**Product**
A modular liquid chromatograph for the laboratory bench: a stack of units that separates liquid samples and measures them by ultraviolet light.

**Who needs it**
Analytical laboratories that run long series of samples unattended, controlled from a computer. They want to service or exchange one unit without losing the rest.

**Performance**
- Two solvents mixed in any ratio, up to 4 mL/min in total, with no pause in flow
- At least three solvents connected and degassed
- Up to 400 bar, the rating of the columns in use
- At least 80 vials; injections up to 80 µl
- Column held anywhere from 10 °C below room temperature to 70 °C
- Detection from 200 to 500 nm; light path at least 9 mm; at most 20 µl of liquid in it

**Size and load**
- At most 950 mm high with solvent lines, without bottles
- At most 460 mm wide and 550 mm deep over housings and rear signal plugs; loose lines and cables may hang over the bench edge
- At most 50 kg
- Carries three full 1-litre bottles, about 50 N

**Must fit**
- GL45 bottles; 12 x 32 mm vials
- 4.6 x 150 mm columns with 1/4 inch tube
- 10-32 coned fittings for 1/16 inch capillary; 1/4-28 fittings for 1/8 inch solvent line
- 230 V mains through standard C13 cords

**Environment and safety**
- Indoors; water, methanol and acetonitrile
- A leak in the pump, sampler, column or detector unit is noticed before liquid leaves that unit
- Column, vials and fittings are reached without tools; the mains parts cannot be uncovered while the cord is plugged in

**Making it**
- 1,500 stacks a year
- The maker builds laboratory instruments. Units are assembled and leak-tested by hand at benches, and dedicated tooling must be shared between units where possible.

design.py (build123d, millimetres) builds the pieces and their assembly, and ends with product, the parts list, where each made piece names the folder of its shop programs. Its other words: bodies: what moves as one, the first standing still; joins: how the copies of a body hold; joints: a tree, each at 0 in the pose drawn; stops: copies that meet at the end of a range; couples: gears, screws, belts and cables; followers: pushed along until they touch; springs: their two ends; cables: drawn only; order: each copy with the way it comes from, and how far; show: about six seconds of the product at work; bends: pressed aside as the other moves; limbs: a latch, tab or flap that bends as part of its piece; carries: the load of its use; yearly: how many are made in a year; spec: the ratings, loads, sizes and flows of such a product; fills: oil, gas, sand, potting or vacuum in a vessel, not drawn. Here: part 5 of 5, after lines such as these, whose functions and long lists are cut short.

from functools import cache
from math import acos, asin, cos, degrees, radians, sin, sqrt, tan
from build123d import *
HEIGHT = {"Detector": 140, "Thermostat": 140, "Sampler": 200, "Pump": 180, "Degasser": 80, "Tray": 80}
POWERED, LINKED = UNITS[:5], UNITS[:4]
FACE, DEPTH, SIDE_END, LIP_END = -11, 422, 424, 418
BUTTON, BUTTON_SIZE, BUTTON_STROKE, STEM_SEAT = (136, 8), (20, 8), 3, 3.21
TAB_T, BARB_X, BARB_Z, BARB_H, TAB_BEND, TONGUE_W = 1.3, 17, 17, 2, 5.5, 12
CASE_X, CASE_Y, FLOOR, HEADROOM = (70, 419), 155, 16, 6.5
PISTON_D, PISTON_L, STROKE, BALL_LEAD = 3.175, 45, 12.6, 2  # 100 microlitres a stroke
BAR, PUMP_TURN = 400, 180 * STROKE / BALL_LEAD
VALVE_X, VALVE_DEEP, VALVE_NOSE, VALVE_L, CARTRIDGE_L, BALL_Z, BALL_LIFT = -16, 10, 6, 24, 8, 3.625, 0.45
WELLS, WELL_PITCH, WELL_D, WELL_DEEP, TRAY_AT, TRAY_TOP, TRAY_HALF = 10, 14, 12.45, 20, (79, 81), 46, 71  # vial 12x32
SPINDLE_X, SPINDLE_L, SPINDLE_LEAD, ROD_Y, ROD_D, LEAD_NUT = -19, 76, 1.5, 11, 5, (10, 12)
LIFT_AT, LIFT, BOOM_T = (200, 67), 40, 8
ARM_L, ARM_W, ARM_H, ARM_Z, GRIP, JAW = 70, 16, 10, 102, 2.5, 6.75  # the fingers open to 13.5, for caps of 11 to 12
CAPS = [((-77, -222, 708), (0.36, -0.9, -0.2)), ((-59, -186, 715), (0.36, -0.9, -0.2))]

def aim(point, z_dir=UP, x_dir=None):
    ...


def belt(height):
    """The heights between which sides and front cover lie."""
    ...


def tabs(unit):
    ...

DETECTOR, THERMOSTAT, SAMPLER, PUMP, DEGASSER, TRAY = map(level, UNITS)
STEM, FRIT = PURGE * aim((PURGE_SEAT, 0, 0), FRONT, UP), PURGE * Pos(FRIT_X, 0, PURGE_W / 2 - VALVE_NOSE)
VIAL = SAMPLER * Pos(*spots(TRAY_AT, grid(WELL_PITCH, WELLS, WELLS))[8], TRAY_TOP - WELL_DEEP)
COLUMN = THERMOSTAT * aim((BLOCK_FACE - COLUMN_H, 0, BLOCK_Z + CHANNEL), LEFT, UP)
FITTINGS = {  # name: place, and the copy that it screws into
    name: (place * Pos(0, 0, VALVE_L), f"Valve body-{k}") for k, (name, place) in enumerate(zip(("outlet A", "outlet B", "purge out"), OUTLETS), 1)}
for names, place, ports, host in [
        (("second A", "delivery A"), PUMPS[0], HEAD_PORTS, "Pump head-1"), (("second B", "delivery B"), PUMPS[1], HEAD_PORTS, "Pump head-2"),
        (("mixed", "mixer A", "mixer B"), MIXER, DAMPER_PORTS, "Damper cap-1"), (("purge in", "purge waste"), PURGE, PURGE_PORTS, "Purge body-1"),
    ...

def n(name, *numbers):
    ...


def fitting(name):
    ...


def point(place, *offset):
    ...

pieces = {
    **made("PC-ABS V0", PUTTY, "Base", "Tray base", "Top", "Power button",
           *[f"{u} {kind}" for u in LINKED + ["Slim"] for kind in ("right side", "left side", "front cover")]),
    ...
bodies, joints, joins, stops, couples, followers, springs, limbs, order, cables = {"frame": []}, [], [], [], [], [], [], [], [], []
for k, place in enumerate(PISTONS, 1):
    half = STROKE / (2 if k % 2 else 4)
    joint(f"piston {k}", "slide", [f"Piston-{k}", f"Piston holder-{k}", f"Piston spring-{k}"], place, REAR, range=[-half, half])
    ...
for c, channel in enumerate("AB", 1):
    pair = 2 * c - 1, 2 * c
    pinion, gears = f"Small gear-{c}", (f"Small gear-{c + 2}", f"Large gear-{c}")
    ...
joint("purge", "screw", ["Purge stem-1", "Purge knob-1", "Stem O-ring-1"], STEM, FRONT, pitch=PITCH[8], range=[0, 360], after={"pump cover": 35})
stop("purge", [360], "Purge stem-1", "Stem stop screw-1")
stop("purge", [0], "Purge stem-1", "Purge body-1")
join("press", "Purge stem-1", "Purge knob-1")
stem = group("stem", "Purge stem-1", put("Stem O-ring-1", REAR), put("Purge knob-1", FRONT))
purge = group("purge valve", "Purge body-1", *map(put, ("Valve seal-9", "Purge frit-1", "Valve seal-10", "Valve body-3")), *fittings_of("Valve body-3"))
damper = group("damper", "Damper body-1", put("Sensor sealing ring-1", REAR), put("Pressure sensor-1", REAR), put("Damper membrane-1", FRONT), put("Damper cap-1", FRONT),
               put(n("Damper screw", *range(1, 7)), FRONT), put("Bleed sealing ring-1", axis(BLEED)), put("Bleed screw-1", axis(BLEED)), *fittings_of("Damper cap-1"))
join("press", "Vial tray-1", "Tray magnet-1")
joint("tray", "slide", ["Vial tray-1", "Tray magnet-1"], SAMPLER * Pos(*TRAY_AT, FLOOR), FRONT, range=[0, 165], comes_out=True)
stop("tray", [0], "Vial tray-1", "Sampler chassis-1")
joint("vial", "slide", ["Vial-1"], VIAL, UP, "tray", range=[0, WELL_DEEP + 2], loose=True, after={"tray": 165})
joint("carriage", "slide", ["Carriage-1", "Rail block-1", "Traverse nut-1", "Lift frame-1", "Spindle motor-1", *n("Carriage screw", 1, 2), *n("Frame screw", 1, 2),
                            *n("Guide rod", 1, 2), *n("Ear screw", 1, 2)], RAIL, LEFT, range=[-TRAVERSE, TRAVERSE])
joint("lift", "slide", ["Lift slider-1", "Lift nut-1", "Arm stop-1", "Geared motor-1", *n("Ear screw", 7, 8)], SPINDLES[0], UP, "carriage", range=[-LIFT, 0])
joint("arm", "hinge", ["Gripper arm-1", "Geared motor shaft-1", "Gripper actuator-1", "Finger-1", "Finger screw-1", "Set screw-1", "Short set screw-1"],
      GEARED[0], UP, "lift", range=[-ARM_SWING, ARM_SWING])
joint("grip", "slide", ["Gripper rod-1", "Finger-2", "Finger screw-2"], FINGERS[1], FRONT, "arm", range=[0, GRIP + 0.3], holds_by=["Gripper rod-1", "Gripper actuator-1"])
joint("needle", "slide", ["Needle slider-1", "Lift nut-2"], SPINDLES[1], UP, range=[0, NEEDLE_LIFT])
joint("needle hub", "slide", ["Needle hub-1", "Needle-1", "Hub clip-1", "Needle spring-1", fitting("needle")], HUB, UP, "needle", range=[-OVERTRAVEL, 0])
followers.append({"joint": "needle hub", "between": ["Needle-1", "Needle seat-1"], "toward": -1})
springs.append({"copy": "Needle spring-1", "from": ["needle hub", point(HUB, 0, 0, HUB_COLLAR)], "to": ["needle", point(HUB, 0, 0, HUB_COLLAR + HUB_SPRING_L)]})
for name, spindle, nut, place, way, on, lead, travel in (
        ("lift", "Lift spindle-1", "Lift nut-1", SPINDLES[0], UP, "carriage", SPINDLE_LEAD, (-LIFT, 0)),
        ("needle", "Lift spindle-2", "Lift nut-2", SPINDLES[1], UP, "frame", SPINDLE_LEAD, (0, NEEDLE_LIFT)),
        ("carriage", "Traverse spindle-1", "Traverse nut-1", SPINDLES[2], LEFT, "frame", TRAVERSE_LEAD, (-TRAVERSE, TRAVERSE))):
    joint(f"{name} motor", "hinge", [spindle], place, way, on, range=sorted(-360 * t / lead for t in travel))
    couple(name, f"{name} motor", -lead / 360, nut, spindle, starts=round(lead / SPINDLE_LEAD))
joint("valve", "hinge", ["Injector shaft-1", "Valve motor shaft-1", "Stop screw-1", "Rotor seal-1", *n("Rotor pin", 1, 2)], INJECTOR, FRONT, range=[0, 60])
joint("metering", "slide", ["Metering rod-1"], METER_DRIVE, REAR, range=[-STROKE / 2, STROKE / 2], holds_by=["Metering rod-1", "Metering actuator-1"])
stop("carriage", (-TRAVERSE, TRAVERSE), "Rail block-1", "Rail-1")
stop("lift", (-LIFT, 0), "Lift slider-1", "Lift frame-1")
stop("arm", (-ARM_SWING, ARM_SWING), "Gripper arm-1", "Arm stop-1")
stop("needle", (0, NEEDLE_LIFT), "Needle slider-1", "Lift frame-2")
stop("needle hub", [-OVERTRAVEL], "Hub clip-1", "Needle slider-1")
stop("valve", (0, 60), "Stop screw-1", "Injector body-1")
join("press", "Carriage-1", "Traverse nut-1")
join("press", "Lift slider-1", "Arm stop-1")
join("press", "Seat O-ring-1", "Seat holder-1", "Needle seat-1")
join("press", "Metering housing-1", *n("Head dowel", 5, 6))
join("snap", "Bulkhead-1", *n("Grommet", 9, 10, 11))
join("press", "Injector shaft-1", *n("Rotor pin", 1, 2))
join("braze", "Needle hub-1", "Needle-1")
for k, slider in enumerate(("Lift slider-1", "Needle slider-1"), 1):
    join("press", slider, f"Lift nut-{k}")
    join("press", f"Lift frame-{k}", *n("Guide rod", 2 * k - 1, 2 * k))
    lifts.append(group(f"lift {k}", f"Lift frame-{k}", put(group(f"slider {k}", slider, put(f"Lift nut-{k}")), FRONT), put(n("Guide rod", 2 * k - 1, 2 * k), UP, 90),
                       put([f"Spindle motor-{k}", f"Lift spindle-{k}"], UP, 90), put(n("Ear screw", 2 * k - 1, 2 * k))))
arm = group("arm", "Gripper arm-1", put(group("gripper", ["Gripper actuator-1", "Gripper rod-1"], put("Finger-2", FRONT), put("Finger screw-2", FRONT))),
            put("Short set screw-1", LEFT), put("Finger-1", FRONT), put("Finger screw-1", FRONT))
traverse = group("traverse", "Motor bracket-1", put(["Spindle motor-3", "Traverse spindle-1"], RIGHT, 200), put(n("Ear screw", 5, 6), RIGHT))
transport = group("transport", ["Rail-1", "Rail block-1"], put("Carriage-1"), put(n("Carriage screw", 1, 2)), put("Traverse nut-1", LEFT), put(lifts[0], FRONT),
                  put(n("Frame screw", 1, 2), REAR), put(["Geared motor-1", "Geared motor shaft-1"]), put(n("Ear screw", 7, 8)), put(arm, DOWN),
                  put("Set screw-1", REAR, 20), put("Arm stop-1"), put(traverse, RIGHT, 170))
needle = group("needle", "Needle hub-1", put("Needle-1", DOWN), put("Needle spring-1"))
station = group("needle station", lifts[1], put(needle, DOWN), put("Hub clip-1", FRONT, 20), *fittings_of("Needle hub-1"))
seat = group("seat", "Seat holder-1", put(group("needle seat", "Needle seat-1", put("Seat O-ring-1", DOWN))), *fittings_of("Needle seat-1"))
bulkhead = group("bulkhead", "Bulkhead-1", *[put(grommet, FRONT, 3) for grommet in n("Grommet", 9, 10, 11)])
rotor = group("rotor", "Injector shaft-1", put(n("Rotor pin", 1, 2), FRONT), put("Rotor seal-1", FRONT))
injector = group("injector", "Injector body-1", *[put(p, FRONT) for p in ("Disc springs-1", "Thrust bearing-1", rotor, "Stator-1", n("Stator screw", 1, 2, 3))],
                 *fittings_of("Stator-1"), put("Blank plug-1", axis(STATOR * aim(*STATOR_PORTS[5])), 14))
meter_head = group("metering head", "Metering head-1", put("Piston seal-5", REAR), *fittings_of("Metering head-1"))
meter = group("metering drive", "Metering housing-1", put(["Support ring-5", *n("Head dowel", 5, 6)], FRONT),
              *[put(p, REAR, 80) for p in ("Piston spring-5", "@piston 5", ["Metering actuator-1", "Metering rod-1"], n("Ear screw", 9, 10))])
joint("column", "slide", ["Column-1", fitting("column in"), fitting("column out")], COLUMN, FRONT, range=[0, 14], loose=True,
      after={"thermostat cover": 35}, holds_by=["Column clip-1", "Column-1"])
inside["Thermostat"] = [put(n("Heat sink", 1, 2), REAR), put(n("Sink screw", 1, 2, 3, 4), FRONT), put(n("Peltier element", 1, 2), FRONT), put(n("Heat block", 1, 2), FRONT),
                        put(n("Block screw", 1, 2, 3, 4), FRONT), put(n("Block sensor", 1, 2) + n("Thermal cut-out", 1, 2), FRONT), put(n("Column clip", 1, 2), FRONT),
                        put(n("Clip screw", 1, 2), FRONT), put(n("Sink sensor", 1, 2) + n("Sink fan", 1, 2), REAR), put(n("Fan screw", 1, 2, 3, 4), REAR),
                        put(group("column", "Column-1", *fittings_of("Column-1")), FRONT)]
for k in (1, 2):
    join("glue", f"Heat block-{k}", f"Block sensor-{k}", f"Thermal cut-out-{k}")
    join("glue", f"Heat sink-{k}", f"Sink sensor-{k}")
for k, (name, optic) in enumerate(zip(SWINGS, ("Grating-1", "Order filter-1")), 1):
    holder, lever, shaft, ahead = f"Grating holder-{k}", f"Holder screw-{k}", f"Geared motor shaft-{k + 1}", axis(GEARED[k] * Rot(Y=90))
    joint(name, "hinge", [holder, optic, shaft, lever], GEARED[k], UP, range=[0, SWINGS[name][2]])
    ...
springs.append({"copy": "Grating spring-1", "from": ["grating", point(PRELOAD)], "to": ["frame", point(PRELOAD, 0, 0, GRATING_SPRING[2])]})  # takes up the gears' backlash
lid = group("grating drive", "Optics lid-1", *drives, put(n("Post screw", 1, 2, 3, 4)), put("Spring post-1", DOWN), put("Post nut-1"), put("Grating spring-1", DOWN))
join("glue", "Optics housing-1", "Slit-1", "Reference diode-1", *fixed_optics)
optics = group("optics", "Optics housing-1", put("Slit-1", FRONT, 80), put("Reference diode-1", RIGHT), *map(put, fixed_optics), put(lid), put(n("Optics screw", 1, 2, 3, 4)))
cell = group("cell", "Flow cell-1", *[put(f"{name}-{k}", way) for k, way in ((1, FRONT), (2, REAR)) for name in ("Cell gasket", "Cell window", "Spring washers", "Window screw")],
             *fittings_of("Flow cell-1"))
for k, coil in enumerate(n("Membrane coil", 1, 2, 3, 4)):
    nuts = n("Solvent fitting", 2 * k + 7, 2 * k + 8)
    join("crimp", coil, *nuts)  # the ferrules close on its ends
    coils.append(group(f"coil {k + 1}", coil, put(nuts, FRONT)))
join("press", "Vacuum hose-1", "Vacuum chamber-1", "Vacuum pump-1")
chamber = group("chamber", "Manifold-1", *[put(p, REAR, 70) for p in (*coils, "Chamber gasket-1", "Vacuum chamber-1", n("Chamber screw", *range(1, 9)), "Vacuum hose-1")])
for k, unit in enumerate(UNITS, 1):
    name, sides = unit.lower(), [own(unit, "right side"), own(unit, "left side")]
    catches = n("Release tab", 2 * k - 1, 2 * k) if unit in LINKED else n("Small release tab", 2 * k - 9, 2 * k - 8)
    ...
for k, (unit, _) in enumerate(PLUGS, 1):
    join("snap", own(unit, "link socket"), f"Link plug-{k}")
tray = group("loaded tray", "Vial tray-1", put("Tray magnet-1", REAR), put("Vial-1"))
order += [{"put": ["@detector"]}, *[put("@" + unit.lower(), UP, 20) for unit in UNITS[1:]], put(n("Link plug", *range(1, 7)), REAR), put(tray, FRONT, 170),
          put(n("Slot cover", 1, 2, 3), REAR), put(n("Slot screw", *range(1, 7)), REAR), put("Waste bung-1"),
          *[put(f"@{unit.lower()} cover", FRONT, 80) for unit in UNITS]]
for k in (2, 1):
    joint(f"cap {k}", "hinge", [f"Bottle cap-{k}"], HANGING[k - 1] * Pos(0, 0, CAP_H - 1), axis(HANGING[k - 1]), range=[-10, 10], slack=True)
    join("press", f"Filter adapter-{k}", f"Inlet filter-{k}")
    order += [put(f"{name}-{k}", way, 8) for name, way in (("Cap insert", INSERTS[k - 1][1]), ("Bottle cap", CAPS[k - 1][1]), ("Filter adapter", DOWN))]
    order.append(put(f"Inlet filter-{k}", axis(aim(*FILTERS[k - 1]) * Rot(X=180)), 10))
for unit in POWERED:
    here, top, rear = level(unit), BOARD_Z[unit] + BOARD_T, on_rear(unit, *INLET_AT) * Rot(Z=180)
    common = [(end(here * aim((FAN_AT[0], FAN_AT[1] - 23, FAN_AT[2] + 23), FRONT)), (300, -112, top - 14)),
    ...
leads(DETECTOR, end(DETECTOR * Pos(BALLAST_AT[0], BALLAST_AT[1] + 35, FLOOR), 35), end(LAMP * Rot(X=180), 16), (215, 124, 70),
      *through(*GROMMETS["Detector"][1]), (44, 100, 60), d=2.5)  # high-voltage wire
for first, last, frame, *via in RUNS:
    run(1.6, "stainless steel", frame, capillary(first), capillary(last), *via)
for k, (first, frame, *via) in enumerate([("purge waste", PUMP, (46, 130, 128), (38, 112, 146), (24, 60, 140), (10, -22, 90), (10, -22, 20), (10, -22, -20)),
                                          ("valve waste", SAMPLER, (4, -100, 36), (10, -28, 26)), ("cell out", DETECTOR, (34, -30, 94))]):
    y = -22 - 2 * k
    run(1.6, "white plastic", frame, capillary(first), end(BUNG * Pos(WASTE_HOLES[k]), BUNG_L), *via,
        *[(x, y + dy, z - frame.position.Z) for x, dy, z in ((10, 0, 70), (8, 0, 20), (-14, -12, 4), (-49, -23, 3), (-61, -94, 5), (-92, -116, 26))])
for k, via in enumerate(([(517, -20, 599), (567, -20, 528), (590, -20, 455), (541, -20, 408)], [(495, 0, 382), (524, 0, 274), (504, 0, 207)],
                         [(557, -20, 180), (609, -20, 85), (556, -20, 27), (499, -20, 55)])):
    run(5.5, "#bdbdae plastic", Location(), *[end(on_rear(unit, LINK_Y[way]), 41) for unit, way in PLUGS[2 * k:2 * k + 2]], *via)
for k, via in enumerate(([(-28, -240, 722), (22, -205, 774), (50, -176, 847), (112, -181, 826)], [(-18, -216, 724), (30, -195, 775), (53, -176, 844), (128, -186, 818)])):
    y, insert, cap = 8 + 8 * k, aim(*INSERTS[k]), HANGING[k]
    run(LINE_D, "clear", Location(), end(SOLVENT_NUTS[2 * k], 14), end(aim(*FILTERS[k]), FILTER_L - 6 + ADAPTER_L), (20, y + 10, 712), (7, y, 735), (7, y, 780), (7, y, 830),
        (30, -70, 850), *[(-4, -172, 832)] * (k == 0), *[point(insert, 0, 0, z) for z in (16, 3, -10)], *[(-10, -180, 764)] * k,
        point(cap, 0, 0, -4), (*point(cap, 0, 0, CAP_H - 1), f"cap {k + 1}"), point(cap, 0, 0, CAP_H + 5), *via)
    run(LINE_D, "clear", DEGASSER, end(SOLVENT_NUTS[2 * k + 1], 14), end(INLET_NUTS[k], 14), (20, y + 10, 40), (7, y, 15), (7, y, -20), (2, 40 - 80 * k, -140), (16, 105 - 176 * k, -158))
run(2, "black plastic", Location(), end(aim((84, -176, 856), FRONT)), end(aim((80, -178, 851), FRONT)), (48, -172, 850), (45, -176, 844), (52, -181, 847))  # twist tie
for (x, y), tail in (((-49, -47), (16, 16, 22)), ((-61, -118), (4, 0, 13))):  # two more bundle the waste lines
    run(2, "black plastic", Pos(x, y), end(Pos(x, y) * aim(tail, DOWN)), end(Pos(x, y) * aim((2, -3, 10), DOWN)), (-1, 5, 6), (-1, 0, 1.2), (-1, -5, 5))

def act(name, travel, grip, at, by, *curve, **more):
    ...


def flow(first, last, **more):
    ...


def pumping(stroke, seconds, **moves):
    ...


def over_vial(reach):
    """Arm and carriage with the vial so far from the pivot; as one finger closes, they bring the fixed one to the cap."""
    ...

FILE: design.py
acts = [
    act("screw cap", 540, "Bottle cap-1", point(aim(*CAPS[0]), 26, 0, 12), ["insert on the bottle's rim"], (0, 30), (480, 60), (540, 1500), mate="GL45 neck"),
    act("key press", BUTTON_STROKE, "Power button-4", point(PUMP, -5, BUTTON[0] + 6, BUTTON[1]), ["spring and latch of the bought switch"], (0, 2), (2.4, 5), (2.6, 4), (BUTTON_STROKE, 5), joint="pump power"),
    act("squeeze a release tab", TAB_BEND, "Release tab-7", point(tabs("Pump")[0], 10, 0, 0), ["Release tab-7"], (0, 0), (TAB_BEND, 13), joint="pump right tab"),
    act("pull a front cover off", 35, "Pump front cover-1", point(PUMP, -5, 0, belt(HEIGHT["Pump"])[1]), [["Release tab-7", "Pump right side-1"]], (0, 0.1), (35, 0.05), joint="pump cover"),
    act("open the purge valve", 360, "Purge knob-1", point(STEM, 13, 0, 38), [["Stem O-ring-1", "Purge body-1"], "cone on its seat"], (0, 300), (15, 20), (360, 20), joint="purge"),
    act("spring clamp", 14, "Column-1", point(COLUMN), [[clip, "Column-1"] for clip in n("Column clip", 1, 2)], (0, 5), (1.2, 15), (3, 6), (4.5, -6), (6, 0.6), (14, 0.6), joint="column"),
    act("fitting nut", 90, fitting("column in"), point(FITTINGS["column in"][0], 0, 0, 6), ["ferrule in its cone"], (0, 50), (90, 500), mate="10-32 fitting"),
    act("drawer", 165, "Vial tray-1", point(SAMPLER, FACE + 3, 84, FLOOR + 20), ["Tray magnet-1", ["Vial tray-1", "Sampler chassis-1"]], (0, 5), (1, 1.5), (4, 0.2), (165, 0.1), joint="tray"),
    act("tube from hole", WELL_DEEP + 2, "Vial-1", point(VIAL, 0, 0, 30), [], (0, 0.03), (WELL_DEEP + 2, 0.03), joint="vial", hold="Vial tray-1")]

product = {
    "name": "Modular HPLC system stack", "yearly": 1500, "pieces": pieces, "bodies": bodies, "joins": joins, "joints": joints, "stops": stops,
    "couples": couples, "followers": followers, "springs": springs, "limbs": limbs, "bends": [[clip, "Column-1"] for clip in n("Column clip", 1, 2)],
    "cables": cables, "order": order,
    "show": [{"move": {f"{unit.lower()} power": BUTTON_STROKE for unit in POWERED}, "seconds": 0.3}, {"light": True, "seconds": 0.2},
             pumping(0.3, 1, valve=60, needle_motor=-360 * 26 / SPINDLE_LEAD, **over_vial(ARM_L)),
             pumping(0.5, 0.7, lift_motor=360 * LIFT / SPINDLE_LEAD), pumping(0.4, 0.4, grip=GRIP, metering=STROKE / 2, **over_vial(ARM_L + GRIP / 2)),
             pumping(0.3, 0.4, grip=0, **over_vial(ARM_L)), pumping(0.1, 0.7, lift_motor=0),
             pumping(-0.2, 1, carriage_motor=0, arm=0, needle_motor=0, metering=0, valve=0, grating=12.4)],
    "spec": {"volts": 230, "watts": 350, "bar": BAR, "range_c": [4, 80], "meets": ["water", "methanol", "acetonitrile"], "acts": acts,
             "hot": dict.fromkeys(n("Peltier element", 1, 2), 85),
             "mates": [["Bottle cap-2", "GL45 cap"], ["Vial tray-1", "vial 12x32 hole"], ["Pump head-1", "10-32 port"], ["Manifold-1", "1/4-28 port"]],
             "wetted": [f"{name}-1" for name in ("Inlet filter", "Filter adapter", "Manifold", "Membrane coil", "Valve body", "Pump head", "Piston", "Piston seal",
                                                 "Inlet valve body", "Valve seal", "Purge frit", "Blank plug", "Needle hub",
                                                 "Damper cap", "Damper membrane", "Purge body", "Purge stem", "Stator", "Rotor seal", "Metering head", "Needle",
                                                 "Needle seat", "Vial", "Column", "Flow cell", "Cell gasket", "Cell window")],
             "flows": [flow("inlet A", "outlet A", open={"ball 1": BALL_LIFT, "ball 2": BALL_LIFT}, shut={"ball 1": 0, "ball 2": 0}), flow("second A", "delivery A"),
                       flow("mixer A", "mixed"), flow("purge in", "purge waste", open={"purge": 360}, shut={"purge": 0}), flow("meter in", "meter out"),
                       flow("from pump", "to column", open={"valve": 60}, shut={"valve": 0}), flow("cell in", "cell out", bar=40)],
             "work": [{"drive": "pump A", "by": "motor", "out": "cup 1", "travel": STROKE, "newtons": 350, "rated": 550}],
             "loads": [{"in": f"{name}-1", "bar": BAR} for name in ("Pump head", "Valve body", "Damper cap", "Purge body", "Metering head")]},
    "fills": [{"in": "Damper body-1", "of": "silicone oil", "litres": 0.003}], "carries": [{"on": ["Solvent tub-1"], "newtons": 65}]}
